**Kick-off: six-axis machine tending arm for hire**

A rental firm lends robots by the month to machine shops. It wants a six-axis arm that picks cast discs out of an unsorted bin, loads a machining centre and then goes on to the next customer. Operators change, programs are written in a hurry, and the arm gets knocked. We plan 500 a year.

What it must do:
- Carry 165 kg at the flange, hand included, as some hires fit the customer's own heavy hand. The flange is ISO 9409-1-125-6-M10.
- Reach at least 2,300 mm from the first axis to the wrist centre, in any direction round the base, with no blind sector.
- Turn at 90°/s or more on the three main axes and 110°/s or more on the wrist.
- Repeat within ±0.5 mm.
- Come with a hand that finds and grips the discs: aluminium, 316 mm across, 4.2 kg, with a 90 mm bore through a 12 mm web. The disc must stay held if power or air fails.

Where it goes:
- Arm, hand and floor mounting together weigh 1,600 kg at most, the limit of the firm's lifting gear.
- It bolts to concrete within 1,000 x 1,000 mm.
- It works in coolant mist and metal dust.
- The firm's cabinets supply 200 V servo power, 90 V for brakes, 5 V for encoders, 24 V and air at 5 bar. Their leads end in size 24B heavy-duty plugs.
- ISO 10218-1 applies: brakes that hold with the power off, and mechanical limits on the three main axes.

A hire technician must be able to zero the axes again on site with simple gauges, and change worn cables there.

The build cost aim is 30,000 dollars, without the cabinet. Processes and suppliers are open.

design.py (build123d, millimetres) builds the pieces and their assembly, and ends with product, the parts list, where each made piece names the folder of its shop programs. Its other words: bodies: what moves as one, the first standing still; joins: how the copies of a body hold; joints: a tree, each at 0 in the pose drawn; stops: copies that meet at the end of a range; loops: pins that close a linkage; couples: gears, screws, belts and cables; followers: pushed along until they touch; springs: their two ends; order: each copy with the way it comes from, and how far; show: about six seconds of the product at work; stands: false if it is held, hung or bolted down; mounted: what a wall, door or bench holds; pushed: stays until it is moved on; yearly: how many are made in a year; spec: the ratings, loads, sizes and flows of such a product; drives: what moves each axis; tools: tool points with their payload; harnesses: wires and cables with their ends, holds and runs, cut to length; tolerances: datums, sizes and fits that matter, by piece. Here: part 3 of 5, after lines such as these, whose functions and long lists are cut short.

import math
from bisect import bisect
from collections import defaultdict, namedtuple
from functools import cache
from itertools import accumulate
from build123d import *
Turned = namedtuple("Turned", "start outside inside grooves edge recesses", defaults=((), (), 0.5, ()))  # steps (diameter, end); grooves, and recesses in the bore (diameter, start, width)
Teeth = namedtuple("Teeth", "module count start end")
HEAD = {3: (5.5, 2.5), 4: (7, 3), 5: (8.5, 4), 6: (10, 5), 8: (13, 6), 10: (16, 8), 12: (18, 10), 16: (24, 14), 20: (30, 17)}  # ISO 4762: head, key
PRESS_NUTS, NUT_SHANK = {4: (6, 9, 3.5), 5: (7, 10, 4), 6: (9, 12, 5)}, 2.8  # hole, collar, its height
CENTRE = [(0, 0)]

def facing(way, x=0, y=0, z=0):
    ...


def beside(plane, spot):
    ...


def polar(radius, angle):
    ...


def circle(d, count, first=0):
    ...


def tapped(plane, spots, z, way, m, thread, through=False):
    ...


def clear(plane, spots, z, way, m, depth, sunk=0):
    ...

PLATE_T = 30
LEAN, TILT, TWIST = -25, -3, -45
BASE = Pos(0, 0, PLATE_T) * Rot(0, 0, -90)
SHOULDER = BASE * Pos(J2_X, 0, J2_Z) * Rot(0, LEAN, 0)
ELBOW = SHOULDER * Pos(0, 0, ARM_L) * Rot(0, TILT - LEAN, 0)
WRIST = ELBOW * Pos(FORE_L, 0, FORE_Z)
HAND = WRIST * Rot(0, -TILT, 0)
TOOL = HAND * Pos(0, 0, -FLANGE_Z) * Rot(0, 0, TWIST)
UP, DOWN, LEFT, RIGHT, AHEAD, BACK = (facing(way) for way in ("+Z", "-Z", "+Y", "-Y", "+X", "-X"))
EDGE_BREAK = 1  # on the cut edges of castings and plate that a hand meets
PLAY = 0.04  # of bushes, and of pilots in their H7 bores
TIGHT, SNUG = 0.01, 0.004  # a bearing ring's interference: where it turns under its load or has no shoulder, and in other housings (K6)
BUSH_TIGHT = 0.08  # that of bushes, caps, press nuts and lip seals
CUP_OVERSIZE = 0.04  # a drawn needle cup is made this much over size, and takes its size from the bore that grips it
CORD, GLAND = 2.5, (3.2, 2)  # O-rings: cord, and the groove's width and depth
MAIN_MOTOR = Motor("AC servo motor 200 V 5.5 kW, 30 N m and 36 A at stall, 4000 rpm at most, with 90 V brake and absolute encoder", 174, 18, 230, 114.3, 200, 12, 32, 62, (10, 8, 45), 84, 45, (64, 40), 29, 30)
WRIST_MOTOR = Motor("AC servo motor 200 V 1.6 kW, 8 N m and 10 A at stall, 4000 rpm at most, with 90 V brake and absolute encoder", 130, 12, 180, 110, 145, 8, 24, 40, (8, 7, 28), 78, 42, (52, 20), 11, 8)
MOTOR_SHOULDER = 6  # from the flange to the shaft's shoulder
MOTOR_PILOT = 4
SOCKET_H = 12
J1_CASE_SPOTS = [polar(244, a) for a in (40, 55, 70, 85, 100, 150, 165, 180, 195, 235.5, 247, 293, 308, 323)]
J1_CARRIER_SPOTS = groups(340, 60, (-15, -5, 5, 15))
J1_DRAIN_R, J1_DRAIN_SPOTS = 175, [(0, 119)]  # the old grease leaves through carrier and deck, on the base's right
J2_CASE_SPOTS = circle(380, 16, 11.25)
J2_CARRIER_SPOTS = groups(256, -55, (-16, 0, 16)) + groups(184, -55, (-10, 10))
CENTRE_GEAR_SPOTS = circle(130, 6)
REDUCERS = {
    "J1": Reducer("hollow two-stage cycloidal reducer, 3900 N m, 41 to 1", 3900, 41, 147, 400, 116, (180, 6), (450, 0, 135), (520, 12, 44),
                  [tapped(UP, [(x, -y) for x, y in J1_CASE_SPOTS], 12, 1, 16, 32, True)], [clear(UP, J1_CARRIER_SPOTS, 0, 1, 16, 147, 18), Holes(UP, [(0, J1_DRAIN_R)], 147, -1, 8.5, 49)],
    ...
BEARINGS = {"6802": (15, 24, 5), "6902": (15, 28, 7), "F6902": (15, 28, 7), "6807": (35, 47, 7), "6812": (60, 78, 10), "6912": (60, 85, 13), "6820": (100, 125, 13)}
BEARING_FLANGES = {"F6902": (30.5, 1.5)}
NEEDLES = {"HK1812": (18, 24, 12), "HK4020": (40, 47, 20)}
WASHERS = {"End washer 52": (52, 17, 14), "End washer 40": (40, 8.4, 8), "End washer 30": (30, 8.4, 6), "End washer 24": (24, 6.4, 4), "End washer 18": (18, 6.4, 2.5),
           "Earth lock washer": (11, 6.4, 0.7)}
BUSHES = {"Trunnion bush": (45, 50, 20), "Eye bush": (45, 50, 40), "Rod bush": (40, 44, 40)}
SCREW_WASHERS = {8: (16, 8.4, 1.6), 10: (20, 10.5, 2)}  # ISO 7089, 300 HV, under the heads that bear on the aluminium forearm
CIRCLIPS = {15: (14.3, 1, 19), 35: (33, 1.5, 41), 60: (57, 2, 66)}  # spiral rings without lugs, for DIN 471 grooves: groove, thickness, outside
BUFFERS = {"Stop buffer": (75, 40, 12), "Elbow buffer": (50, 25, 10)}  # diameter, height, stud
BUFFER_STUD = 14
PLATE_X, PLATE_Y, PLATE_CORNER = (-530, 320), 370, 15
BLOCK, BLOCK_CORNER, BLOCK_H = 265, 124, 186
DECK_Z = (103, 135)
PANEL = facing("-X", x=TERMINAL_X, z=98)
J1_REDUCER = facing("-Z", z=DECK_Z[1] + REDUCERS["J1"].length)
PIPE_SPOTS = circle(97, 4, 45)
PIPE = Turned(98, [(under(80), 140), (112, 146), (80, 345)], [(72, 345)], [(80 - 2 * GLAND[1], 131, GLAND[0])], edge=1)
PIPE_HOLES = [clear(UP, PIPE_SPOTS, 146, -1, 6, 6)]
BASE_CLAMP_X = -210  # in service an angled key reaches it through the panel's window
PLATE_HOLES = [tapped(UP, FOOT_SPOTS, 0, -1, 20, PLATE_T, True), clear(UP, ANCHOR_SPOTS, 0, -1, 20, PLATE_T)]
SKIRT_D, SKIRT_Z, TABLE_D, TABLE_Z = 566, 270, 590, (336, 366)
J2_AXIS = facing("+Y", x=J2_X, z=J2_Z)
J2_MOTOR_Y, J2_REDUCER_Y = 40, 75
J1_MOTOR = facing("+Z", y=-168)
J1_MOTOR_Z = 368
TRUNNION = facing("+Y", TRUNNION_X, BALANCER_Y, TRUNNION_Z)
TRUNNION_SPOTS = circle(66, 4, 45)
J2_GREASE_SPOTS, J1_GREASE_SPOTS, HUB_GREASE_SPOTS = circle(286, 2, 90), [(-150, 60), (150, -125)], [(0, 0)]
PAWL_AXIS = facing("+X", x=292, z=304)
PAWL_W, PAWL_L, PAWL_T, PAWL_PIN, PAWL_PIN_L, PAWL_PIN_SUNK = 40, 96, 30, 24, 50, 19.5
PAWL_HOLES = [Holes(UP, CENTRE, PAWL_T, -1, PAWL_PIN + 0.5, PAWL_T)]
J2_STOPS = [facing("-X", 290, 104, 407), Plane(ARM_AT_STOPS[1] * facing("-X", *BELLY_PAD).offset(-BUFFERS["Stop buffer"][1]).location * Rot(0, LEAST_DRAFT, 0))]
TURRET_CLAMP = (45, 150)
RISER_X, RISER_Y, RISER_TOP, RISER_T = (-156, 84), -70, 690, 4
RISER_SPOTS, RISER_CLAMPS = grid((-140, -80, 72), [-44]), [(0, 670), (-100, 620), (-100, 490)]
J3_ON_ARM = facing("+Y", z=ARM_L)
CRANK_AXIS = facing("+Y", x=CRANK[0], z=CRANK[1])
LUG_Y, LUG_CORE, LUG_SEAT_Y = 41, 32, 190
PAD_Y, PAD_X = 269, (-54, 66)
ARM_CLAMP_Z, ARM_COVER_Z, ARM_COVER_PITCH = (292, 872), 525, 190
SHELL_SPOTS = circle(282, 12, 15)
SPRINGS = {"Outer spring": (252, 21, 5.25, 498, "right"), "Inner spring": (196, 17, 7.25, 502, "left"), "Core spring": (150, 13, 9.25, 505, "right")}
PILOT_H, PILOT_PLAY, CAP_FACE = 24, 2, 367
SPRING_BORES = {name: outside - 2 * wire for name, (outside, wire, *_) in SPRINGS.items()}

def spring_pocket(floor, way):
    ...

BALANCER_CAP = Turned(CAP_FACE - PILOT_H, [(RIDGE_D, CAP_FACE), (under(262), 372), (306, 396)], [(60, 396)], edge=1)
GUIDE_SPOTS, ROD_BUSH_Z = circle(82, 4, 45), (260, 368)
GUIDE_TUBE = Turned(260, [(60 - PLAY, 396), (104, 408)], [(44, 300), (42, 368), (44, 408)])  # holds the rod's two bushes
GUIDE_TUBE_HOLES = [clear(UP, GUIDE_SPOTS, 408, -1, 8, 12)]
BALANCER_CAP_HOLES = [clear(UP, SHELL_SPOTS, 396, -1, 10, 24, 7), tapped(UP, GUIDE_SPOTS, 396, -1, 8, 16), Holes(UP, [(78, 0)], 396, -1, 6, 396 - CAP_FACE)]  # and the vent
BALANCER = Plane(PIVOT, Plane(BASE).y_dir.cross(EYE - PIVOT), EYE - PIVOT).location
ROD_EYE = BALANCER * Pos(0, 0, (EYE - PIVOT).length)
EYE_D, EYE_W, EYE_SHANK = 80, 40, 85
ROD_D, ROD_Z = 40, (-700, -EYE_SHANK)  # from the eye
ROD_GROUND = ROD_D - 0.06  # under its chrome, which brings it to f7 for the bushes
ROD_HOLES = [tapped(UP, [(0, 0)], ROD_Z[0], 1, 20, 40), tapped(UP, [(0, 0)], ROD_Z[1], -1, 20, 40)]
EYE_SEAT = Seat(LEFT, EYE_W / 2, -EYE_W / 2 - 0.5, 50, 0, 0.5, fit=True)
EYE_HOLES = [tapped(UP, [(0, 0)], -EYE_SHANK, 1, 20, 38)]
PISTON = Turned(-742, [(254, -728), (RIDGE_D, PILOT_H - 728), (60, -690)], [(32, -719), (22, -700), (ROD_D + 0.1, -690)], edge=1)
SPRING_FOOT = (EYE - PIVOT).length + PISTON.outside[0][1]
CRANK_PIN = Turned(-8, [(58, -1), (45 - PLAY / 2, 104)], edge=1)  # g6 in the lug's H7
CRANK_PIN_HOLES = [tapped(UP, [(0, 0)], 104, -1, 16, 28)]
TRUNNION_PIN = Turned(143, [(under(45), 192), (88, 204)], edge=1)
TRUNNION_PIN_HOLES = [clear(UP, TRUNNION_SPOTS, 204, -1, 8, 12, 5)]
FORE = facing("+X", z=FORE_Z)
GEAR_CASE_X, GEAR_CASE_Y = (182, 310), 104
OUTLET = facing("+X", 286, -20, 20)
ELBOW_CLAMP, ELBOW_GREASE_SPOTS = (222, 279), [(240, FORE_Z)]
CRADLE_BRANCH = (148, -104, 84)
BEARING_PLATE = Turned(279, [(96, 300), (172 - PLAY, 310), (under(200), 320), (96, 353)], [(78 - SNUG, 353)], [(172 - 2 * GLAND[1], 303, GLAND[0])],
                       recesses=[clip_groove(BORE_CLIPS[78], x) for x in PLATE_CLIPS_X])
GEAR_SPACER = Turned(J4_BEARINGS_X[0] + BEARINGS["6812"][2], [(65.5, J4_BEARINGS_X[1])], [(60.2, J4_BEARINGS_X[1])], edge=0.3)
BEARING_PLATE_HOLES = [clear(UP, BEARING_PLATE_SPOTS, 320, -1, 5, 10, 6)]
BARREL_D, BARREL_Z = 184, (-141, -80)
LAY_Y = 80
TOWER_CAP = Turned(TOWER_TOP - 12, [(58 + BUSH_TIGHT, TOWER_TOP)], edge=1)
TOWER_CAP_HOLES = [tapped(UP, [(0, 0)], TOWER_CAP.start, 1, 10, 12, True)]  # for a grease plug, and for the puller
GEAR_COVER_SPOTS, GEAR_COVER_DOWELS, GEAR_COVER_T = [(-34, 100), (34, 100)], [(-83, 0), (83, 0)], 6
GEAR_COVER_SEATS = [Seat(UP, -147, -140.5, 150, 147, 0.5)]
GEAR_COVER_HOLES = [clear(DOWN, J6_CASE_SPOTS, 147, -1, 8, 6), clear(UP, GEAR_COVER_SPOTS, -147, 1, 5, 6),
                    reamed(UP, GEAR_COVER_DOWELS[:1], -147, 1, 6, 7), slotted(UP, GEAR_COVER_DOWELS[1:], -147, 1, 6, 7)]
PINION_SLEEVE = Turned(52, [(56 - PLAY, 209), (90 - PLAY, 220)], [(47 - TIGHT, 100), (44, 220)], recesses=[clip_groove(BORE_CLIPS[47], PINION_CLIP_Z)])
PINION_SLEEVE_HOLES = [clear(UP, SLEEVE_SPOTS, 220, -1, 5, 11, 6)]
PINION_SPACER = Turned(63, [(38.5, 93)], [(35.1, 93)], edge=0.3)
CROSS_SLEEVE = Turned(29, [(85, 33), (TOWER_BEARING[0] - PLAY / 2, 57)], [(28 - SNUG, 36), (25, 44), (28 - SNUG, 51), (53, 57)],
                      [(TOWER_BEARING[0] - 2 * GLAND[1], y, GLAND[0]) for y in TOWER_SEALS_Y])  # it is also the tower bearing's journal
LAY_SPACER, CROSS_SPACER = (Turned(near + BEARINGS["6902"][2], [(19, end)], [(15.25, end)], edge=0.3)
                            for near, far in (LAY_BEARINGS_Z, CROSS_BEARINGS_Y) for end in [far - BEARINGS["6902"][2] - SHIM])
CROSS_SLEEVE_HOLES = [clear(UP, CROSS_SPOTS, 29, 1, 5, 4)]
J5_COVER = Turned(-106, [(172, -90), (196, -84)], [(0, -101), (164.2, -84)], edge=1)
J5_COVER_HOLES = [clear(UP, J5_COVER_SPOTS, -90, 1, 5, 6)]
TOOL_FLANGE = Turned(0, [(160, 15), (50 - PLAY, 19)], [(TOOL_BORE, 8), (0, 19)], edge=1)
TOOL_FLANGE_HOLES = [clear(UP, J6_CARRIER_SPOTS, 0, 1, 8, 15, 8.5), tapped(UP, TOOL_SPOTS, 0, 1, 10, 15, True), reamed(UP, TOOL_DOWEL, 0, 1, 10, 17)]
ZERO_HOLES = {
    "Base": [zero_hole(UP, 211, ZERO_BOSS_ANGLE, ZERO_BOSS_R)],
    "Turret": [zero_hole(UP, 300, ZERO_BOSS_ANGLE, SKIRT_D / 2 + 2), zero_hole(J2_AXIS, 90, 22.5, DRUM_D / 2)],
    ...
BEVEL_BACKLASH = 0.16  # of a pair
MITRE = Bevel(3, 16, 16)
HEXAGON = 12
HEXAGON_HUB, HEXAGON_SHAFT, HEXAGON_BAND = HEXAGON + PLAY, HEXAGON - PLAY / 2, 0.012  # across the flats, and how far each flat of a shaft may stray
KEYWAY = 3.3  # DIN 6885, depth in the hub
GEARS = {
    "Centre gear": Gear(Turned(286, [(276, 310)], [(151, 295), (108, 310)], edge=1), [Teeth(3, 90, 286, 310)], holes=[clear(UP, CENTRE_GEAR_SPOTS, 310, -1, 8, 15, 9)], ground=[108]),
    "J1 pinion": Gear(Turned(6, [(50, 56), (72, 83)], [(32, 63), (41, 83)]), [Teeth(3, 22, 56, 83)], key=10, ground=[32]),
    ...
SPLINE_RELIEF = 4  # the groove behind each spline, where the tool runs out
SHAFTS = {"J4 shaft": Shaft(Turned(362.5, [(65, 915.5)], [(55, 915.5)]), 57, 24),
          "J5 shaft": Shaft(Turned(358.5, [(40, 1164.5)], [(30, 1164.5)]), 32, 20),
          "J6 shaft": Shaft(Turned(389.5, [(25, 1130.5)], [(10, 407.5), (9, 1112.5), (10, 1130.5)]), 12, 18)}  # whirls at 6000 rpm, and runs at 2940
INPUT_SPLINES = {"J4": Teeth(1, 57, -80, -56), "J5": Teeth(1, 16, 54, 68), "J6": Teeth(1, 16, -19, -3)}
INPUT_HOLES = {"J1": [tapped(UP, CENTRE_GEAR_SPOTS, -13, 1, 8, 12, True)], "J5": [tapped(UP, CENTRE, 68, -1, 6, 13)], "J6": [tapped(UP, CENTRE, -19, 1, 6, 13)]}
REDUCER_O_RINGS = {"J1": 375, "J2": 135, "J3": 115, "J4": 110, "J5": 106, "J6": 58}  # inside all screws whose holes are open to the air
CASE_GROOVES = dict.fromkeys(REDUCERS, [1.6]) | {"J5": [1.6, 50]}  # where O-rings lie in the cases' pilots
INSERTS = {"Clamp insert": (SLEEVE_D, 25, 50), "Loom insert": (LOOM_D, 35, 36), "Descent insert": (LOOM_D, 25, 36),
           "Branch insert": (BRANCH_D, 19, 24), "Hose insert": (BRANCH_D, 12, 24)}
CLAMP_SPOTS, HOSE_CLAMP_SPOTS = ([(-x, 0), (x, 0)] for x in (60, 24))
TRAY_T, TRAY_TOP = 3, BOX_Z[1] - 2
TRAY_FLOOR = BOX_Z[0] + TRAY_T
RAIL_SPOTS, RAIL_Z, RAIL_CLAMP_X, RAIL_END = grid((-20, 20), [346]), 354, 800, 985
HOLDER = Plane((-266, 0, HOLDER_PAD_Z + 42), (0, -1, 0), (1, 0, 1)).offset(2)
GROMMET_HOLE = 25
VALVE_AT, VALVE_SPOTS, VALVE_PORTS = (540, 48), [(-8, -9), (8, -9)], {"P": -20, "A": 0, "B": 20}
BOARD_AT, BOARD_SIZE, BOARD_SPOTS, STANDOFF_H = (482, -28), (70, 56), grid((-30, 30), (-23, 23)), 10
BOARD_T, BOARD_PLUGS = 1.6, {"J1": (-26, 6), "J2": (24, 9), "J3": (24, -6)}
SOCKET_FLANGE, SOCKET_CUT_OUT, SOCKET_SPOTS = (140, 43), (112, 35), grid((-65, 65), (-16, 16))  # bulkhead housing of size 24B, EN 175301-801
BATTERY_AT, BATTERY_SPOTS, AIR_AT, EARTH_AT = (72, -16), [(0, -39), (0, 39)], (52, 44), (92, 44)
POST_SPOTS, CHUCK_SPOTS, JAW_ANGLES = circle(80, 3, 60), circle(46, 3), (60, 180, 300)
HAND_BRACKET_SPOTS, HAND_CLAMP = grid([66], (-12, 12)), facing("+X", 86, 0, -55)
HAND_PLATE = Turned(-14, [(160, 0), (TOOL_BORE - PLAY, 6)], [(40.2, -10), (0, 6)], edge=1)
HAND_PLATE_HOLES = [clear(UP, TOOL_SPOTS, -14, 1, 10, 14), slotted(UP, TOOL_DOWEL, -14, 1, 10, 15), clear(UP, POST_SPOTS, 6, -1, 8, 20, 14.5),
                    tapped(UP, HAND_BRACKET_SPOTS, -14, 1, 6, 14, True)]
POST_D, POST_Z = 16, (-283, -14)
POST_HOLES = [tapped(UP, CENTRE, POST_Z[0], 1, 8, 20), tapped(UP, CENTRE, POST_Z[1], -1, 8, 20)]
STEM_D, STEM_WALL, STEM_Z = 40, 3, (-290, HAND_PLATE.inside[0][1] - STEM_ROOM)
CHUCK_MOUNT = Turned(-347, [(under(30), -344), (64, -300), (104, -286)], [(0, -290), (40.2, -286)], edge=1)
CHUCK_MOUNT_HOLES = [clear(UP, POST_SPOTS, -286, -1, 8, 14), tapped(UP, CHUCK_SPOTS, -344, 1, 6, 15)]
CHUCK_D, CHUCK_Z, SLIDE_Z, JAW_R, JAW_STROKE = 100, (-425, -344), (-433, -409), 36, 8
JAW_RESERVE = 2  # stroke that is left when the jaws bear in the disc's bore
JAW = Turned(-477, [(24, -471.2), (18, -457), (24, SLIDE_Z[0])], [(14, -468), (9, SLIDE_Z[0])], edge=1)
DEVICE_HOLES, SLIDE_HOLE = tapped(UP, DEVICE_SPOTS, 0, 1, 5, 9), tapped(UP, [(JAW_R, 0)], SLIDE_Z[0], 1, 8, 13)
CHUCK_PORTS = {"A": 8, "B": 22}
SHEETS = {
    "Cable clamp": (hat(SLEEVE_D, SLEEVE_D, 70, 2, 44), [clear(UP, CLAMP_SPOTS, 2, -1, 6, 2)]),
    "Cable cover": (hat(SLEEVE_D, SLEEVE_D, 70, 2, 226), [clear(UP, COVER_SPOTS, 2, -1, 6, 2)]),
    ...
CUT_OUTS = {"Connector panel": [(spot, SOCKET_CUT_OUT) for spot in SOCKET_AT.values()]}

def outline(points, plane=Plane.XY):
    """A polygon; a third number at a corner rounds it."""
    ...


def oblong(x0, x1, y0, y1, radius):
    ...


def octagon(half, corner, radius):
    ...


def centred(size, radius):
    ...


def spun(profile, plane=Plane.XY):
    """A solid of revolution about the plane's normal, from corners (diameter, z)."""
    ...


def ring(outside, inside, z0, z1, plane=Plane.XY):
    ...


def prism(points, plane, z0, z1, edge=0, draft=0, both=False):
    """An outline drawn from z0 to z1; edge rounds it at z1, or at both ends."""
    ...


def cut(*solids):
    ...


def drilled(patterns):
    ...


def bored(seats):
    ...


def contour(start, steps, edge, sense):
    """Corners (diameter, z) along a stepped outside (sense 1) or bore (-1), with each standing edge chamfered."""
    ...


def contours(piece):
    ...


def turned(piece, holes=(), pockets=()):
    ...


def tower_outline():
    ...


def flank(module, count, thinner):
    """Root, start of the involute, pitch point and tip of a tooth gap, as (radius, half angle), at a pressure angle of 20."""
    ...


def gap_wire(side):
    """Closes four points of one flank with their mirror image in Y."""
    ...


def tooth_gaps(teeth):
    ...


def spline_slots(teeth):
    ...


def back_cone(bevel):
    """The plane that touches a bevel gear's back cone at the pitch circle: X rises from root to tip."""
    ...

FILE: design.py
def bevel_flank(bevel):
    """The flank of the equivalent spur gear, on the back cone."""
    count = bevel.count * math.hypot(bevel.count, bevel.mate) / bevel.mate
    return [(x - bevel.module * count / 2, y) for x, y in (polar(*point) for point in flank(bevel.module, count, BEVEL_BACKLASH / 2))]


def bevel_gaps(bevel):
    heel = back_cone(bevel) * gap_wire(bevel_flank(bevel))
    gap = Solid.make_loft([heel.transform_geometry(Matrix([[f * (i == k) for k in range(4)] for i in range(3)])) for f in (0.6, 1.1)], ruled=True)
    return [Rot(0, 0, (k + 0.5) * 360 / bevel.count) * gap for k in range(bevel.count)]


def gear_contours(g, stock=0):
    """stock: what is left on the bearing seats' diameters for grinding."""
    outside, inside = ([(d + sense * (TIGHT * (d != g.race) + stock) * (d in g.ground), end) for d, end in steps] for steps, sense in ((g.blank.outside, 1), (g.blank.inside, -1)))
    g = g._replace(blank=g.blank._replace(outside=outside, inside=inside))
    outside, inside = contours(g.blank)
    if g.bevel:
        tip, back = (back_cone(g.bevel).from_local_coords((height * g.bevel.module, 0)) for height in (1, -1.6))
        toe, end = g.blank.start, g.blank.outside[0][1]
        rest = contour(end - 1, [(2 * back.X, end), *g.blank.outside[1:]], g.blank.edge, 1)
        outside = [(2 * tip.X * toe / tip.Z, toe), (2 * tip.X, tip.Z), (2 * back.X, back.Z), (2 * back.X, end), *(p for p in rest if p[0] <= g.blank.outside[1][0] and p[1] >= end)]
    return outside, inside


def hexagon(across):
    return circle(across / math.cos(math.pi / 6), 6)


def make_gear(name):
    g = GEARS[name]
    outside, inside = gear_contours(g)
    with BuildPart() as gear:
        add(spun(outside + inside[::-1]))
        cut(*[ring(d + 8, d, z, z + width) for d, z, width in g.blank.grooves], *[ring(d, 0, z, z + width) for d, z, width in g.blank.recesses], *drilled(g.holes))
        for teeth in g.teeth:
            cut(*tooth_gaps(teeth))
        if g.bevel:
            cut(*bevel_gaps(g.bevel))
        if g.spline:
            cut(*spline_slots(g.spline))
        if g.key:
            d, end = g.blank.inside[0]
            cut(prism([(0, -g.key / 2), (d / 2 + KEYWAY, -g.key / 2), (d / 2 + KEYWAY, g.key / 2), (0, g.key / 2)], UP, g.blank.start, end))
        if g.hexagon and g.blank.inside:
            cut(prism(hexagon(HEXAGON_HUB), UP, *g.hexagon))
        elif g.hexagon:
            cut(ring(2 * HEXAGON, 0, *g.hexagon) - prism(hexagon(HEXAGON_SHAFT), UP, *g.hexagon))
    return gear.part


def shaft_ends(name):
    """The spline in each end, and its relief (diameter, from, to)."""
    tube, count, socket = SHAFTS[name]
    for mouth, way in ((tube.start, 1), (tube.outside[-1][1], -1)):
        floor, relief = mouth + way * socket, mouth + way * (socket - SPLINE_RELIEF)
        yield Teeth(1, count, *sorted((mouth, relief))), (count + 3, *sorted((relief, floor)))

def make_shaft(name):
    with BuildPart() as shaft:
        add(turned(SHAFTS[name].tube))
        for teeth, (d, *span) in shaft_ends(name):
            cut(ring(d, 0, *span))
            cut(*spline_slots(teeth))
    return shaft.part


# ---------------------------------------------------------------- sheet metal
def make_sheet(name):
    """Bent with an inside radius of one thickness."""
    sheet, holes = SHEETS[name]
    points = [Vector(*p) for p in sheet.line]
    ways = [(b - a).normalized() for a, b in zip(points, points[1:])]
    sides = {1: [], -1: []}
    for point, a, b in zip(points, [ways[0], *ways], [*ways, ways[-1]]):
        mitre, turn = Vector(-a.Y - b.Y, a.X + b.X) / (1 + a.dot(b)), a.cross(b).Z
        for side, corners in sides.items():
            corner = point + mitre * side * sheet.t / 2
            corners.append((corner.X, corner.Y, *([sheet.t if side * turn > 0 else 2 * sheet.t] if abs(turn) > 1e-6 else [])))
    with BuildPart() as piece:
        extrude(outline(sides[1] + sides[-1][::-1], Plane.XZ), sheet.width / 2, both=True)
        cut(*[ring(h.tap or h.d, 0, h.z, h.z + h.way * h.depth, beside(h.plane, spot)) for h in holes for spot in h.spots])
        cut(*[prism(centred(size, 2), beside(UP, spot), 0, sheet.t) for spot, size in CUT_OUTS.get(name, ())])
    return piece.part


# ---------------------------------------------------------------- other made pieces
def make_floor_plate():
    with BuildPart() as plate:
        extrude(outline(oblong(*PLATE_X, -PLATE_Y, PLATE_Y, PLATE_CORNER)), -PLATE_T)
        chamfer(plate.faces().sort_by(Axis.Z)[-1].edges(), EDGE_BREAK)
        cut(*drilled(PLATE_HOLES))
    return plate.part


def eye_outline():
    """In X and Z: a round end on a tapered shank."""
    r = EYE_D / 2
    return [(-r, r, r - 1), (-r, -r / 2, r), (-ROD_D / 2 - 2, -EYE_SHANK, 2), (ROD_D / 2 + 2, -EYE_SHANK, 2), (r, -r / 2, r), (r, r, r - 1)]


def make_rod_eye():
    with BuildPart() as eye:
        extrude(outline(eye_outline(), Plane.XZ), EYE_W / 2, both=True)
        cut(*bored([EYE_SEAT]), *drilled(EYE_HOLES))
    return eye.part


def pawl_outline():
    with BuildSketch() as sketch:
        Circle(PAWL_W / 2)
        Rectangle(PAWL_W, PAWL_L, align=(Align.CENTER, Align.MAX))
        fillet(sketch.vertices().group_by(Axis.Y)[0], 6)
    return sketch.sketch


def make_stop_pawl():
    with BuildPart() as pawl:
        extrude(pawl_outline(), PAWL_T)
        cut(*drilled(PAWL_HOLES))
    return pawl.part


def make_hand_board():
    with BuildPart() as board:
        extrude(outline(centred(BOARD_SIZE, 2)), BOARD_T)
        with Locations(*BOARD_SPOTS):
            Hole(1.6)
    return board.part


TURNED = {
    "Cable pipe": (PIPE, PIPE_HOLES), "Balancer cap": (BALANCER_CAP, BALANCER_CAP_HOLES), "Piston": (PISTON, []),
    "Balancer rod": (Turned(ROD_Z[0], [(ROD_GROUND, ROD_Z[1])], edge=0), ROD_HOLES), "Crank pin": (CRANK_PIN, CRANK_PIN_HOLES), "Trunnion pin": (TRUNNION_PIN, TRUNNION_PIN_HOLES),
    "Bearing plate": (BEARING_PLATE, BEARING_PLATE_HOLES), "Pinion sleeve": (PINION_SLEEVE, PINION_SLEEVE_HOLES), "Pinion spacer": (PINION_SPACER, []),
    "Cross sleeve": (CROSS_SLEEVE, CROSS_SLEEVE_HOLES), "Tower cap": (TOWER_CAP, TOWER_CAP_HOLES), "J5 cover": (J5_COVER, J5_COVER_HOLES), "Tool flange": (TOOL_FLANGE, TOOL_FLANGE_HOLES + ZERO_HOLES["Tool flange"]),
    "Hand plate": (HAND_PLATE, HAND_PLATE_HOLES), "Hand post": (Turned(POST_Z[0], [(POST_D, POST_Z[1])], edge=0), POST_HOLES),
    "Hand stem": (Turned(STEM_Z[0], [(STEM_D, STEM_Z[1])], [(STEM_D - 2 * STEM_WALL, STEM_Z[1])], edge=0), []),
    "Chuck mount": (CHUCK_MOUNT, CHUCK_MOUNT_HOLES), "Jaw": (JAW, []), "Guide tube": (GUIDE_TUBE, GUIDE_TUBE_HOLES),
    "Gear spacer": (GEAR_SPACER, []), "Lay spacer": (LAY_SPACER, []), "Cross spacer": (CROSS_SPACER, []),
}
POCKETS = {"Piston": [spring_pocket(PISTON.outside[0][1], -1)], "Balancer cap": [spring_pocket(CAP_FACE, 1)]}


def make_turned(name):
    return turned(*TURNED[name], POCKETS.get(name, ()))


def gear_cover_outline():
    with BuildSketch() as sketch:
        Circle(BARREL_D / 2)
        add(outline(tower_outline()))
        fillet([v for v in sketch.vertices() if abs(Vector(v).length - BARREL_D / 2) < 0.01 and v.Y > 1], 9)
    return sketch.sketch


def make_gear_cover():
    with BuildPart() as cover:
        extrude(Pos(0, 0, BARREL_Z[0]) * gear_cover_outline(), -GEAR_COVER_T)
        cut(*bored(GEAR_COVER_SEATS), *drilled(GEAR_COVER_HOLES))
    return cover.part


def make_spring(name):
    return ring(SPRINGS[name][0], SPRING_BORES[name], 0, CAP_FACE - SPRING_FOOT)


# ---------------------------------------------------------------- bought: motors, with the flange's face on z = 0 and the shaft toward +z
def gland(bore, z):
    """The groove of an O-ring in a face that looks toward +z."""
    return ring(bore + CORD + GLAND[0], bore + CORD - GLAND[0], z - GLAND[1], z)


def motor_end_hole(m):
    return tapped(UP, CENTRE, m.shaft_end, -1, 8, 22)


def make_motor_frame(m):
    half, seat = m.square / 2, m.shaft + 36
    with BuildPart() as frame:
        extrude(outline(centred((m.square, m.square), m.flange)), -m.flange)
        add(prism(octagon(half - 0.5, 0.33 * half, 6), UP, -m.flange, -m.length, 2))
        add(turned(Turned(-1, [(m.pilot - PLAY, MOTOR_PILOT)])))
        add(ring(m.socket[1], 0, -m.length - SOCKET_H, 4 - m.length, beside(UP, (0, m.socket[0]))))
        cut(ring(m.square - 16, 0, 16 - m.length, -20), ring(seat, 0, -m.length + 2, -6), ring(m.shaft + 9, 0, -m.length, MOTOR_PILOT), gland(m.pilot + 3, 0))
        cut(*drilled([clear(UP, circle(m.circle, 4, 45), -m.flange, 1, m.screw, m.flange)]))
    return frame.part


def make_motor_stator(m):
    back = 62 - m.length
    return turned(Turned(back, [(m.square - 30, back + 14), (m.square - 16, -40), (m.square - 30, -26)], [(m.square * 0.55 + 1, -26)], edge=2))


def make_motor_rotor(m):
    width, height, length = m.key
    with BuildPart() as rotor:
        add(turned(Turned(-m.length - 10, [(m.cap - 24, -m.length - 8), (m.shaft + 8, 76 - m.length), (m.square * 0.55, -40), (m.shaft + 8, MOTOR_SHOULDER), (m.shaft, m.shaft_end)]), [motor_end_hole(m)]))
        with BuildSketch(facing("+X", m.shaft / 2 + 3, 0, m.shaft_end - 3 - length / 2)):
            SlotOverall(length, width, rotation=90)
        extrude(amount=-height)
    return rotor.part


def make_motor_brake(m):
    return turned(Turned(16 - m.length, [(m.square - 16, 42 - m.length), (m.square - 40, 48 - m.length), (m.square - 22, 55 - m.length)], [(m.shaft + 9, 55 - m.length)]))


def make_motor_bearing(m):
    return turned(Turned(0, [(m.shaft + 36, 14)], [(m.shaft + 8 + PLAY, 14)]))


def make_motor_encoder(m):
    with BuildPart() as encoder:
        add(ring(m.cap - 10, 0, -m.length - 16, -m.length - 14.4))
        with Locations((0, m.cap / 4, -m.length - 13), (0, 0, -m.length - 17)):
            Box(14, 12, 3)
    return encoder.part


def make_motor_cap(m):
    end = -m.length - m.cap_length
    with BuildPart() as cap:
        add(prism(octagon(m.cap / 2, m.cap / 4, 6), UP, -m.length, end, 4))
        add(ring(15, 0, end - SOCKET_H, end + 1, beside(UP, (0, m.cap / 4))))
        cut(ring(m.cap - 10, 0, end + 4, -m.length))
    return cap.part


# ---------------------------------------------------------------- bought: reducers; their pins and spur teeth are left off
ECCENTRIC = 2
SEAL_W = 6


def race(r):
    """Outside diameter and width of a main bearing."""
    return r.carrier + round(0.55 * (r.case[0] - r.carrier)), round(r.length / 8)


def crank_spots(r):
    return circle(2 * r.cranks[0], 3, r.cranks[1])


def crank_sizes(r):
    """Diameters of the journal, the eccentrics and the spur gear."""
    journal = round(0.11 * r.carrier)
    sun = next(d for d, end in r.input.outside if end > 10)
    return journal, journal + 12, 2 * r.cranks[0] - sun - 0.6


def pillars(r, room=0):
    inner, outer = r.bore / 2 + 16 - room, r.carrier / 2 - 12 + room
    corners = [(inner, -24 - room), (outer, -24 - room / 2), (outer, 0), (outer, 24 + room / 2), (inner, 24 + room)]
    return [[(*polar(radius, r.cranks[1] + 60 + 120 * k + angle), 8) for radius, angle in corners] for k in range(3)]


def case_grooves(axis):
    return [(REDUCERS[axis].case[0] - 2 * GLAND[1], z, GLAND[0]) for z in CASE_GROOVES[axis]]


def make_reducer_case(axis):
    r = REDUCERS[axis]
    (d, start, end), (flange, back, front) = r.case, r.flange
    return turned(Turned(start, [(d - PLAY, back), (flange, front)] + [(d - PLAY, end)] * (end > front), [(race(r)[0], end)], case_grooves(axis), edge=1), r.case_holes)


def make_reducer_carrier(axis):
    r = REDUCERS[axis]
    pilot, depth = r.pilot
    with BuildPart() as carrier:
        add(ring(r.carrier, r.bore, 0, r.length))
        if r.lip:
            add(ring(r.lip[0], r.bore, r.length - r.lip[1], r.length))
        if depth < 0:
            add(ring(pilot - PLAY, pilot - 8, r.length, r.length - depth))
        else:
            cut(ring(pilot, 0, r.length - depth, r.length))
        if r.cranks:
            journal, _, spur = crank_sizes(r)
            cut(ring(r.carrier + 1, 0, r.length / 3, 2 * r.length / 3))
            add([prism(points, UP, r.length / 3, 2 * r.length / 3) for points in pillars(r)])
            cut(*[spun([(0, 0), (spur + 4, 0), (spur + 4, 19), (journal, 19), (journal, r.length - 14), (0, r.length - 14)], beside(UP, spot)) for spot in crank_spots(r)])
        if r.collar:
            d, start, end = r.collar
            cut(ring(d + PLAY, 0, start - PLAY, end + PLAY))
        if axis == "J1":
            cut(ring(BEARINGS["6820"][1], 0, 0, 33))
        cut(*drilled(r.carrier_holes), gland(REDUCER_O_RINGS[axis], r.length))
    return carrier.part


def make_reducer_bearing(axis):
    r = REDUCERS[axis]
    return turned(Turned(0, [race(r)], [(r.carrier + PLAY, race(r)[1])]))


def make_reducer_seal(axis):
    return make_lip_seal(REDUCERS[axis].carrier, race(REDUCERS[axis])[0], SEAL_W)


def make_reducer_disc(axis, lobes=39):
    r = REDUCERS[axis]
    crest = race(r)[0] / 2 - ECCENTRIC - 0.3
    with BuildPart() as disc:
        with BuildSketch():
            with BuildLine():
                for k in range(2 * lobes):
                    ThreePointArc(*(polar(crest - ECCENTRIC + rise * (-1) ** k, (k + part) * 180 / lobes) for part, rise in ((0, 0), (0.5, ECCENTRIC), (1, 0))))
            make_face()
            Circle(r.bore / 2 + ECCENTRIC + 1, mode=Mode.SUBTRACT)
            with Locations(*crank_spots(r)):
                Circle(crank_sizes(r)[1] / 2, mode=Mode.SUBTRACT)
            add([outline(points) for points in pillars(r, 5)], mode=Mode.SUBTRACT)
        extrude(amount=r.length / 6 - 1)
    return disc.part


def make_reducer_crank(axis):
    r = REDUCERS[axis]
    journal, eccentric, spur = crank_sizes(r)
    with BuildPart() as crank:
        add(turned(Turned(3, [(spur, 17), (journal, r.length - 14)])))
        for k, side in enumerate((1, -1)):
            add(ring(eccentric, 0, (2 + k) * r.length / 6, (3 + k) * r.length / 6, beside(UP, (side * ECCENTRIC, 0))))
    return crank.part


def make_reducer_input(axis):
    r = REDUCERS[axis]
    with BuildPart() as shaft:
        add(turned(r.input, INPUT_HOLES.get(axis, ())))
        if axis in INPUT_SPLINES:
            add(ring(r.collar[0], r.bore - 2, *r.collar[1:]))
            cut(*tooth_gaps(INPUT_SPLINES[axis]))
        elif axis != "J1":
            (d, end), half = r.input.inside[0], MAIN_MOTOR.key[0] / 2
            cut(prism([(0, -half), (d / 2 + KEYWAY, -half), (d / 2 + KEYWAY, half), (0, half)], UP, r.input.start, end))
    return shaft.part


# ---------------------------------------------------------------- bought: standard parts
def make_screw(m, length):
    head, key = HEAD[m]
    with BuildPart() as screw:
        add(spun([(0, -length), (m - 1, -length), (m, 0.5 - length), (m, 0), (head, 0), (head, 0.9 * m), (head - 0.2 * m, m), (0, m)]))
        extrude(outline(hexagon(key), UP.offset(m)), -0.55 * m, mode=Mode.SUBTRACT)
    return screw.part


def make_nut(m, across, height):
    with BuildPart() as nut:
        extrude(outline(hexagon(across)), height)
        Hole(m / 2)
    return nut.part


def make_press_nut(m):
    hole, collar, height = PRESS_NUTS[m]
    return turned(Turned(-height, [(collar, 0), (hole + BUSH_TIGHT, NUT_SHANK)], [(m, NUT_SHANK)], edge=0.3))


def make_washer(name):
    outside, d, t = WASHERS[name]
    return ring(outside, d, 0, t)


def make_screw_washer(m):
    outside, d, t = SCREW_WASHERS[m]
    return ring(outside, d, 0, t)


def make_bush(name):
    """ISO 3547. As it is pressed in, its bore closes by the whole interference."""
    d, outside, length = BUSHES[name]
    return ring(outside + BUSH_TIGHT, d + PLAY + BUSH_TIGHT, 0, length)


def make_grease_plug():
    with BuildPart() as plug:
        add(turned(Turned(-10, [(10, 0)])))
        extrude(outline(hexagon(5)), -5, mode=Mode.SUBTRACT)
    return plug.part


def make_anchor():
    """Only what stands above the floor is drawn."""
    with BuildPart() as anchor:
        add(turned(Turned(-PLATE_T, [(20, 0), (37, 3), (20, 26)])))
        extrude(outline(hexagon(30), UP.offset(3)), 17)
    return anchor.part


def ball_row(size, play=0):
    """The balls and their cage are drawn as one ring."""
    d, outside, width = BEARINGS[size]
    ball = 0.29 * (outside - d) + 2 * play
    return spun([((d + outside) / 2 + 2 * x, width / 2 + y) for x, y in circle(ball, 8, 22.5)])


def make_inner_ring(size):
    d, outside, width = BEARINGS[size]
    with BuildPart() as inner:
        add(turned(Turned(0, [(d + 0.32 * (outside - d), width)], [(d, width)], edge=0.3)))
        cut(ball_row(size, PLAY / 2))
    return inner.part


def make_outer_ring(size):
    d, outside, width = BEARINGS[size]
    shield, land = (d + part * (outside - d) for part in (0.33, 0.68))
    with BuildPart() as outer:
        add(turned(Turned(0, [(outside, width)], [(land, 0.6), (shield, width - 0.6), (land, width)], edge=0.2)))
        add(ball_row(size))
        if size in BEARING_FLANGES:
            flange, t = BEARING_FLANGES[size]
            add(ring(flange, outside - 1, 0, t))
    return outer.part


def make_needle_bearing(size):
    """The needles and their cage are drawn as one ring in the cup."""
    d, outside, width = NEEDLES[size]
    return turned(Turned(0, [(outside + CUP_OVERSIZE, width)], [(d + 1, 1.2), (d + PLAY, width - 1.2), (d + 1, width)]))


def make_circlip(d, sizes=CIRCLIPS):
    groove, t, rim = sizes[d]
    with BuildPart() as circlip:
        add(ring(max(rim, groove), min(rim, groove), 0, t))
        with Locations((0, -d / 2)):
            Box(d / 5, d / 2, 4 * t, mode=Mode.SUBTRACT)
    return circlip.part


def make_lip_seal(d, outside, width):
    squeeze = 0.12 * (outside - d)
    return spun([(d + 2, 0), (outside, 0), (outside, width), (outside - 3, width), (outside - 3, 2), (d + 5, 2), (d + 4, width - 1), (d - squeeze, width - 1), (d - squeeze, width - 2)])


def make_o_ring(bore):
    with BuildPart() as o_ring:
        Torus((bore + CORD) / 2, CORD / 2)
    return o_ring.part


def make_grommet():
    return turned(Turned(-2, [(GROMMET_HOLE + 5, 0), (GROMMET_HOLE, TRAY_T), (GROMMET_HOLE + 5, TRAY_T + 2)], [(GROMMET_HOLE - 4, TRAY_T + 2)]))


def make_pipe_grommet():
    (outside, top), bore = PIPE.outside[-1], PIPE.inside[0][0] + BUSH_TIGHT
    return spun([(bore - 4, top - 10), (bore, top - 10), (bore, top), (outside, top), (outside, top - 3), (outside + 4, top - 3), (outside + 4, top + 4, 3), (bore - 4, top + 4, 3)])


def make_insert(name):
    inside, bore, length = INSERTS[name]
    return ring(inside + 1, bore, -length / 2, length / 2, facing("+Y", z=inside / 2))


def make_buffer(name):
    d, height, stud = BUFFERS[name]
    return turned(Turned(-BUFFER_STUD, [(stud, 0), (d, height)], edge=1))


def make_pawl_screw():
    with BuildPart() as screw:
        add(turned(Turned(-PAWL_PIN_L - 27, [(20, -PAWL_PIN_L), (PAWL_PIN - PLAY, 0), (36, 16)])))
        extrude(outline(hexagon(12), UP.offset(16)), -10, mode=Mode.SUBTRACT)
    return screw.part


def make_standoff():
    with BuildPart() as standoff:
        extrude(outline(hexagon(5.5)), STANDOFF_H)
        add(ring(3, 0, -TRAY_T, 0))
        cut(ring(3, 0, STANDOFF_H - 7, STANDOFF_H))
    return standoff.part


# ---------------------------------------------------------------- bought: electrical and pneumatic units
def make_bulkhead(m):
    with BuildPart() as bulkhead:
        add(turned(Turned(-18, [(m, 20)], [(6, 20)] * (m == 12))))
        add(make_nut(m, m + 6, 5))
    return bulkhead.part


def make_panel_socket(mouth):
    with BuildPart() as socket:
        extrude(outline(centred(SOCKET_FLANGE, 4)), 4)
        add(prism(centred((120, 42), 5), UP, 4, 28, 1))
        add(prism(centred((110, 34), 3), UP, -10, 0))
        cut(prism(centred(SOCKET_CUT_OUT, 2), UP, mouth, 28), *drilled([clear(UP, SOCKET_SPOTS, 4, -1, 4, 4)]))
    return socket.part


def make_battery_box():
    with BuildPart() as box:
        extrude(outline(centred((20, 90), 6)), 3)
        add(prism(centred((68, 64), 4), UP, 0, 20, 2))
        cut(*drilled([clear(UP, BATTERY_SPOTS, 3, -1, 4, 3)]))
    return box.part


def make_valve():
    with BuildPart() as valve:
        add(prism(oblong(-30, 30, -13.5, 13.5, 1), UP, 0, 18))
        add(prism(oblong(-72, -30, -11, 11, 2), UP, 1, 24))
        add([ring(11, 0, 18, 30, beside(UP, (x, 3))) for x in VALVE_PORTS.values()])
        cut(*drilled([clear(UP, VALVE_SPOTS, 18, -1, 3, 18)]))
    return valve.part


def slide_section(room=0):
    low, high = SLIDE_Z
    half = [(10 + room, low), (10 + room, high - 8 - room), (13 + room, high - 8 - room), (13 + room, high + room)]
    return half + [(-y, z) for y, z in half[::-1]]


def make_chuck():
    with BuildPart() as chuck:
        add(turned(Turned(CHUCK_Z[0], [(CHUCK_D, CHUCK_Z[1])], [(0, CHUCK_Z[1] - 4), (30, CHUCK_Z[1])], edge=1), [clear(UP, CHUCK_SPOTS, CHUCK_Z[0], 1, 6, 81, 32)]))
        cut(*[Rot(0, 0, angle) * prism(slide_section(0.03), AHEAD, JAW_R - 12 - JAW_STROKE, JAW_R + 8 + JAW_RESERVE) for angle in JAW_ANGLES])
        for y in CHUCK_PORTS.values():
            add(prism(oblong(44, 66, y - 6, y + 6, 3), UP, -380, -360))
    return chuck.part


def make_chuck_slide():
    with BuildPart() as slide:
        add(prism(slide_section(), AHEAD, JAW_R - 12, JAW_R + 8))
        cut(*drilled([SLIDE_HOLE]))
    return slide.part


def make_sensor_case():
    with BuildPart() as case:
        add(prism(centred((64, 56), 6), UP, 0, 50, 4))
        add(ring(15, 0, 26, 36, facing("+Y", z=14)))
        cut(*drilled([DEVICE_HOLES]))
    return case.part


def make_sensor_lens():
    return spun([(0, 28), (30, 28), (30, 38), (44, 38), (44, 74), (36, 74), (36, 70), (0, 71)], facing("-Y", z=23))


def make_sensor_laser():
    with BuildPart() as laser:
        add(prism(oblong(-12, 12, -56, 0, 3), UP, 50, 58))
        add(spun([(0, 52), (26, 52, 2), (26, 96), (20, 104), (0, 104)], facing("-Y", z=60)))
    return laser.part


def make_lamp():
    with BuildPart() as lamp:
        add(prism([(-34, 0), (44, 0), (44, 32, 3), (20, 32, 3), (-34, 14, 3)], AHEAD, -30, 30))
        add(ring(11, 0, 30, 42, facing("-Y", z=7)))
        cut(*drilled([DEVICE_HOLES]))
    return lamp.part


# ---------------------------------------------------------------- where each copy stands, on which body, and in which order it goes in
PLACES, BODIES, JOINS = defaultdict(list), defaultdict(list, base=[]), []


def on(frame, plane=UP, z=0, turn=0, spot=(0, 0)):
    return frame * plane.location * Pos(*spot, z) * Rot(0, 0, turn)


def at(frame, x=0, y=0, z=0):
    return [round(v, 4) for v in (frame * Pos(x, y, z)).position]


def toward(frame, x=0, y=0, z=0):
    return [round(v, 7) for v in ((frame * Pos(x, y, z)).position - frame.position).normalized()]


def put(piece, body, *places):
    first = len(PLACES[piece]) + 1
    PLACES[piece] += places
    names = [f"{piece}-{first + k}" for k in range(len(places))]
    BODIES[body] += names
    return names


def step(names, frame=None, travel=0):
    """The copies come along the frame's Z; a negative travel brings them from below."""
    return {"put": names, "from": toward(frame, z=travel), "travel": abs(travel)} if travel else {"put": names}


def group(name, steps, frame, travel):
    return [{"group": name, "steps": steps}, step(["@" + name], frame, travel)]


def pressed(names, into):
    JOINS.extend([name, into, "press"] for name in names if into)
    return names


def screws(body, frame, m, length, spots, z, side=1):
    """Their heads bear at z, and look toward that side of the frame's Z."""
    places = [frame * Pos(*spot, z) * Rot(0 if side > 0 else 180, 0, 0) for spot in spots]
    return step(put(f"Screw M{m}x{length}", body, *places), frame, side * (length + 2))


def path(names, frame, *moves):
    """The moves are given in the frame, from the copies' place outward."""
    return {"put": names, "path": [[round(a - b, 4) for a, b in zip(at(frame, *move), at(frame))] for move in moves]}


def flange_screws(body, frame, m, length, spots, z, side=-1):
    """Under an overhang each screw comes in from the side, and then along the frame's Z."""
    return [path(screws(body, frame, m, length, [(x, y)], z, side)["put"], frame, (0, 0, side * (length + 2)), (1.5 * x, 1.5 * y, 0)) for x, y in spots]


def washers(body, frame, m, spots, z, side=1):
    return [path(put(f"Washer M{m}", body, frame * Pos(x, y, z) * Rot(0 if side > 0 else 180, 0, 0)), frame, (0, 0, side * 20), (1.5 * x, 1.5 * y, 0)) for x, y in spots]


def shim(d, body, frame, z, travel):
    return step(put(f"Shim {d}", body, frame * Pos(0, 0, z)), frame, travel)


def plugs(body, frame, spots, z, side=1):
    return step(put("Grease plug", body, *[frame * Pos(*spot, z) * Rot(0 if side > 0 else 180, 0, 0) for spot in spots]), frame, side * 15)


def bearing(size, frame, z, travel, shaft, housing):
    """shaft and housing: (body, copy)."""
    rings = [pressed(put(f"Bearing {size} {which} ring", body, frame * Pos(0, 0, z)), seat) for which, (body, seat) in (("inner", shaft), ("outer", housing))]
    return step(rings[0] + rings[1], frame, travel)


def clip(name, body, frame, z, travel):
    return step(put(name, body, frame * Pos(0, 0, z)), frame, travel)


def end_screw(body, frame, z, washer, m, length, side=1):
    t = WASHERS[washer][2]
    return [step(put(washer, body, frame * Pos(0, 0, z - t * (side < 0))), frame, side * 30), screws(body, frame, m, length, CENTRE, z + side * t, side)]


def o_rings(name, body, frame, grooves, travel):
    return [step(put(name, body, frame * Pos(0, 0, z + width / 2)), frame, way * travel) for (_, z, width), way in zip(grooves, (-1, 1))]


def meshed(direction, wheel, pinion):
    """How a pinion is turned that stands in this direction from a wheel with a tooth at 0."""
    return direction * (1 + wheel / pinion) + 180 + 180 / pinion


def motor(axis, body, frame, turn=0, pinion=None):
    size, m = ("Main", MAIN_MOTOR) if axis in ("J1", "J2", "J3") else ("Wrist", WRIST_MOTOR)
    rotor = frame * Rot(0, 0, turn)
    unit = [name for part in ("frame", "stator", "brake", "encoder", "cap") for name in put(f"{size} motor {part}", body, frame)]
    for z, carrier in zip((-20, 2 - m.length), [f"{axis} rotor with {other}" for other in SHARES.get(f"{axis} rotor", ())] + [body, body]):
        unit += put(f"{size} motor bearing", carrier, frame * Pos(0, 0, z))
    unit += put(f"{size} motor rotor", f"{axis} rotor", rotor)
    steps = [step(unit), step(put(f"{size} motor seal", body, frame * Pos(0, 0, -GLAND[1] / 2)), frame, 80)]
    if pinion:
        steps += [step(put(f"{axis} pinion", f"{axis} rotor", rotor), frame, 70), *end_screw(f"{axis} rotor", rotor, *pinion)]
    else:  # the reducer's input gear is drawn onto the shaft's shoulder
        gear = REDUCERS[axis].input
        seated = rotor * Pos(0, 0, MOTOR_SHOULDER - gear.start)
        steps += [step(put(f"{axis} reducer input", f"{axis} rotor", seated), frame, 70), screws(f"{axis} rotor", seated, 8, 30, CENTRE, gear.inside[1][1])]
    MOTOR_FRAMES[axis] = frame, m, unit
    # The screws take a long bit, which passes along the frame's chamfers.
    return [*group(f"{axis} motor", steps, frame, -420), screws(body, frame, m.screw, 35 if size == "Main" else 25, circle(m.circle, 4, 45), -m.flange, -1)]


def reducer(axis, case, carrier, turn=0):
    """case and carrier: (body, frame)."""
    r, name, frame = REDUCERS[axis], f"{axis} reducer", carrier[1]
    end, width = r.case[2], race(r)[1]
    unit = put(f"{name} case", *case) + put(f"{name} carrier", *carrier) + put(f"{name} seal", case[0], frame * Pos(0, 0, end) * Rot(180, 0, 0))
    unit += put(f"{name} bearing", case[0], frame * Pos(0, 0, 20 if r.cranks else 2), frame * Pos(0, 0, end - SEAL_W - 1 - width))
    if "rotor" not in INPUT_BODIES[axis]:
        unit += put(f"{name} input", INPUT_BODIES[axis], case[1] * Rot(0, 0, turn))
    if r.cranks:
        unit += put(f"{name} disc", carrier[0], frame * Pos(ECCENTRIC, 0, r.length / 3), frame * Pos(-ECCENTRIC, 0, r.length / 2))
        unit += put(f"{name} crank", carrier[0], *[frame * Pos(*spot) for spot in crank_spots(r)])
    if axis == "J1":
        unit += put(f"{name} input bearing", carrier[0], frame * Pos(0, 0, 20))
    return [step(unit), step(put(f"{axis} face seal", carrier[0], frame * Pos(0, 0, r.length - GLAND[1] / 2)), frame, 40),
            *o_rings(f"{axis} case seal", *case, case_grooves(axis), 60)]


def sheet(name, body, frame, m, length, spots, z):
    return [step(put(name, body, frame), frame, 60), screws(body, frame, m, length, spots, z)]

def lining(name, clamp, body, frame):
    names = put(name, body, frame)
    JOINS.append([*names, clamp, "clamp"])
    return names


def with_nuts(name, body, frame):
    steps = [step(put(name, body, frame))]
    for h in (h for h in SHEETS[name][1] if h.nut):
        places = [on(frame, h.plane, h.z, spot=spot) * Rot(0 if h.way > 0 else 180, 0, 0) for spot in h.spots]
        steps.append(step(pressed(put(f"Press nut M{h.nut}", body, *places), name + "-1"), places[0], -10))
    return steps


def bulkhead(piece, body, frame, m, t):
    return [step(put(piece, body, frame * Pos(0, 0, t)), frame, 40), step(put(f"Lock nut M{m}", body, frame * Pos(0, 0, -5)), frame, -30)]


INPUT_BODIES = {"J1": "centre gear", "J2": "J2 rotor", "J3": "J3 rotor", "J4": "J4 shaft", "J5": "J5 input", "J6": "J6 input"}
SHARES = {"J5 rotor": ["J4"], "J6 rotor": ["J4", "J5"], "J6 shaft": ["J5"], "cross shaft": ["J5"]}
MOTOR_FRAMES = {}

J2, J2_ARM, J3_ARM, J3, J4 = on(BASE, J2_AXIS), on(SHOULDER, LEFT), on(SHOULDER, J3_ON_ARM), on(ELBOW, LEFT), on(ELBOW, FORE)
NECK, J5_BODY, J5, J6 = on(WRIST, BACK), on(WRIST, LEFT), on(HAND, LEFT), on(HAND, DOWN)
CROSS = J5_BODY * Rot(0, 0, 180 / MITRE.count)
LAYSHAFT = on(HAND, facing("-Z", y=LAY_Y), turn=TILT)
CRANK_PIN_AT, PANEL_AT, PAWL_AT, OUTLET_ON = on(SHOULDER, CRANK_AXIS), on(BASE, PANEL), on(BASE, PAWL_AXIS), on(ELBOW, OUTLET)
TRUNNIONS = [on(BASE, TRUNNION), on(BASE, TRUNNION) * Rot(180, 0, 0)]
ON_RISER = [on(BASE, facing("+Y", x, RISER_Y, z)) for x, z in RISER_CLAMPS]
LOOM_CLAMPS = {"deck": ("Loom insert-1", "base", on(BASE, facing("-Z", BASE_CLAMP_X, 0, DECK_Z[0]), turn=90)),
               "riser": ("Loom insert-2", "turret", ON_RISER[0]), "descent": ("Descent insert-1", "turret", ON_RISER[1]), "riser foot": ("Descent insert-2", "turret", ON_RISER[2])}
ON_ARM = [on(SHOULDER, facing("+Y", sum(PAD_X) / 2, PAD_Y, z)) for z in (*ARM_CLAMP_Z, ARM_COVER_Z)]
CLAMPS = [("turret", BASE * Pos(*TURRET_CLAMP, TABLE_Z[1])), ("lower arm", ON_ARM[0]), ("lower arm", ON_ARM[1]),
          ("forearm", on(ELBOW, facing("+Y", ELBOW_CLAMP[0], GEAR_CASE_Y, ELBOW_CLAMP[1]), turn=90))]
TIE_BAR_ON = CLAMPS[-1][1] * Pos(*CLAMP_SPOTS[1], 2) * Rot(0, 0, -90)
CRADLE_CLAMP = ELBOW * Pos(*CRADLE_BRANCH)
HOSE_CLAMPS = {"rail": ("Branch clamp-2", "forearm", ELBOW * Pos(RAIL_CLAMP_X, 0, RAIL_Z) * Rot(0, 0, 90)), "holder": ("Branch clamp-3", "wrist", on(WRIST, HOLDER)),
               "flange": ("Hose clamp-1", "hand", on(TOOL, HAND_CLAMP))}
VALVE_ON, BOARD_ON = ELBOW * Pos(*VALVE_AT, TRAY_FLOOR), ELBOW * Pos(*BOARD_AT, TRAY_FLOOR + STANDOFF_H)


def base_steps():
    j1 = on(BASE, J1_REDUCER)
    return [
        step(put("Base", "base", BASE)),
        *group("cable pipe", [step(put("Cable pipe", "base", BASE)), *o_rings("Pipe foot seal", "base", BASE, PIPE.grooves, 20)], BASE, 130),
        screws("base", BASE, 6, 16, PIPE_SPOTS, 146),
        *group("J1 reducer", reducer("J1", ("turret", j1), ("base", j1)), BASE, 240),
        screws("base", j1, 16, 160, J1_CARRIER_SPOTS, 18, -1),
        step(put("Centre gear", "centre gear", BASE), BASE, 80), screws("centre gear", BASE, 8, 16, CENTRE_GEAR_SPOTS, 301),
        bearing("6820", BASE, 314, 50, ("centre gear", "J1 reducer input-1"), ("turret", None)),
        step(put("Turret", "turret", BASE), BASE, 100), screws("turret", BASE, 16, 75, J1_CASE_SPOTS, 316),
        step(pressed(put("Pipe seal", "turret", BASE * Pos(0, 0, 341) * Rot(180, 0, 0)), "Turret-1"), BASE, 50),
        *[step(pressed(put("Pipe grommet", "base", frame), "Cable pipe-1"), frame, 50) for frame in (BASE, BASE * Pos(0, 0, PIPE.start + PIPE.outside[-1][1]) * Rot(180, 0, 0))],
        plugs("turret", BASE, J1_GREASE_SPOTS, TABLE_Z[1]), plugs("turret", J2, J2_GREASE_SPOTS, 46, -1),
        *[step(put("Stop buffer", "turret", on(BASE, seat)), on(BASE, seat), 20) for seat in J2_STOPS], plugs("base", on(BASE, RIGHT), J1_DRAIN_SPOTS, BLOCK - 3),
        step(put("Stop pawl", "pawl", PAWL_AT), PAWL_AT, 130), step(put("Pawl screw", "turret", PAWL_AT * Pos(0, 0, PAWL_PIN_L - PAWL_PIN_SUNK)), PAWL_AT, 170),
    ]


def shoulder_steps():
    guide = [step(put("Guide tube", "balancer", BALANCER))]
    guide += [step(pressed(put("Rod bush", "balancer", BALANCER * Pos(0, 0, z)), "Guide tube-1"), BALANCER, way) for z, way in zip(ROD_BUSH_Z, (-50, 50))]
    shell = [step(put("Balancer shell", "balancer", BALANCER))]
    shell += [step(pressed(put("Trunnion bush", "balancer", on(BALANCER, side, 142)), "Balancer shell-1"), on(BALANCER, side), 30) for side in (LEFT, RIGHT)]
    eye = [step(put("Rod eye", "rod", ROD_EYE)), step(pressed(put("Eye bush", "rod", on(ROD_EYE, LEFT, -EYE_W / 2)), "Rod eye-1"), on(ROD_EYE, LEFT), 50),
           step(put("Rod stud", "rod", ROD_EYE * Pos(0, 0, 35 - EYE_SHANK)), ROD_EYE, -40)]
    balancer = [
        step(put("Balancer rod", "rod", ROD_EYE)), step(put("Piston", "rod", ROD_EYE), ROD_EYE, -30), screws("rod", ROD_EYE, 20, 50, CENTRE, PISTON.inside[0][1], -1),
        *[step(put(name, "rod", BALANCER * Pos(0, 0, SPRING_FOOT)), BALANCER, 700) for name in SPRINGS],
        *group("balancer cap", [step(put("Balancer cap", "balancer", BALANCER)), *group("rod guide", guide, BALANCER, 150),
                                screws("balancer", BALANCER, 8, 25, GUIDE_SPOTS, GUIDE_TUBE_HOLES[0].z)], BALANCER, 360),
        *group("rod eye", eye, BALANCER, 40), *group("balancer shell", shell, BALANCER, -520), screws("balancer", BALANCER, 10, 35, SHELL_SPOTS, 389)]
    return [
        *group("J2 reducer", reducer("J2", ("turret", J2 * Pos(0, 0, J2_REDUCER_Y)), ("lower arm", J2_ARM * Pos(0, 0, J2_REDUCER_Y))), J2, 300),
        screws("turret", J2, 12, 35, J2_CASE_SPOTS, 123),
        step(put("Lower arm", "lower arm", SHOULDER), J2, 300), screws("lower arm", J2_ARM, 16, 50, J2_CARRIER_SPOTS, 244),
        plugs("lower arm", J2_ARM, HUB_GREASE_SPOTS, 256), plugs("lower arm", J3_ARM, HUB_GREASE_SPOTS, 256),
        *motor("J2", "turret", J2 * Pos(0, 0, J2_MOTOR_Y) * Rot(0, 0, 90), -90),
        *group("balancer", balancer, BALANCER, -850),
        *[s for frame in TRUNNIONS for s in (step(put("Trunnion pin", "turret", frame), frame, 60), screws("turret", frame, 8, 20, TRUNNION_SPOTS, 199))],
        step(put("Crank pin", "lower arm", CRANK_PIN_AT), CRANK_PIN_AT, -120), *end_screw("lower arm", CRANK_PIN_AT, LUG_SEAT_Y, "End washer 52", 16, 120),
        *motor("J1", "turret", on(BASE, J1_MOTOR, J1_MOTOR_Z) * Rot(180, 0, 0), -meshed(-90, 90, 22), (63, "End washer 40", 8, 25)),
    ]


def gear_with_needles(axis, size, x, travel):
    gear = put(f"{axis} gear", f"{axis} shaft", J4)
    cup = pressed(put(f"Needle bearing {size}", f"{axis} shaft", J4 * Pos(0, 0, x)), gear[0])
    return group(f"{axis} gear", [step(gear), step(cup, J4, -30)], J4, travel)
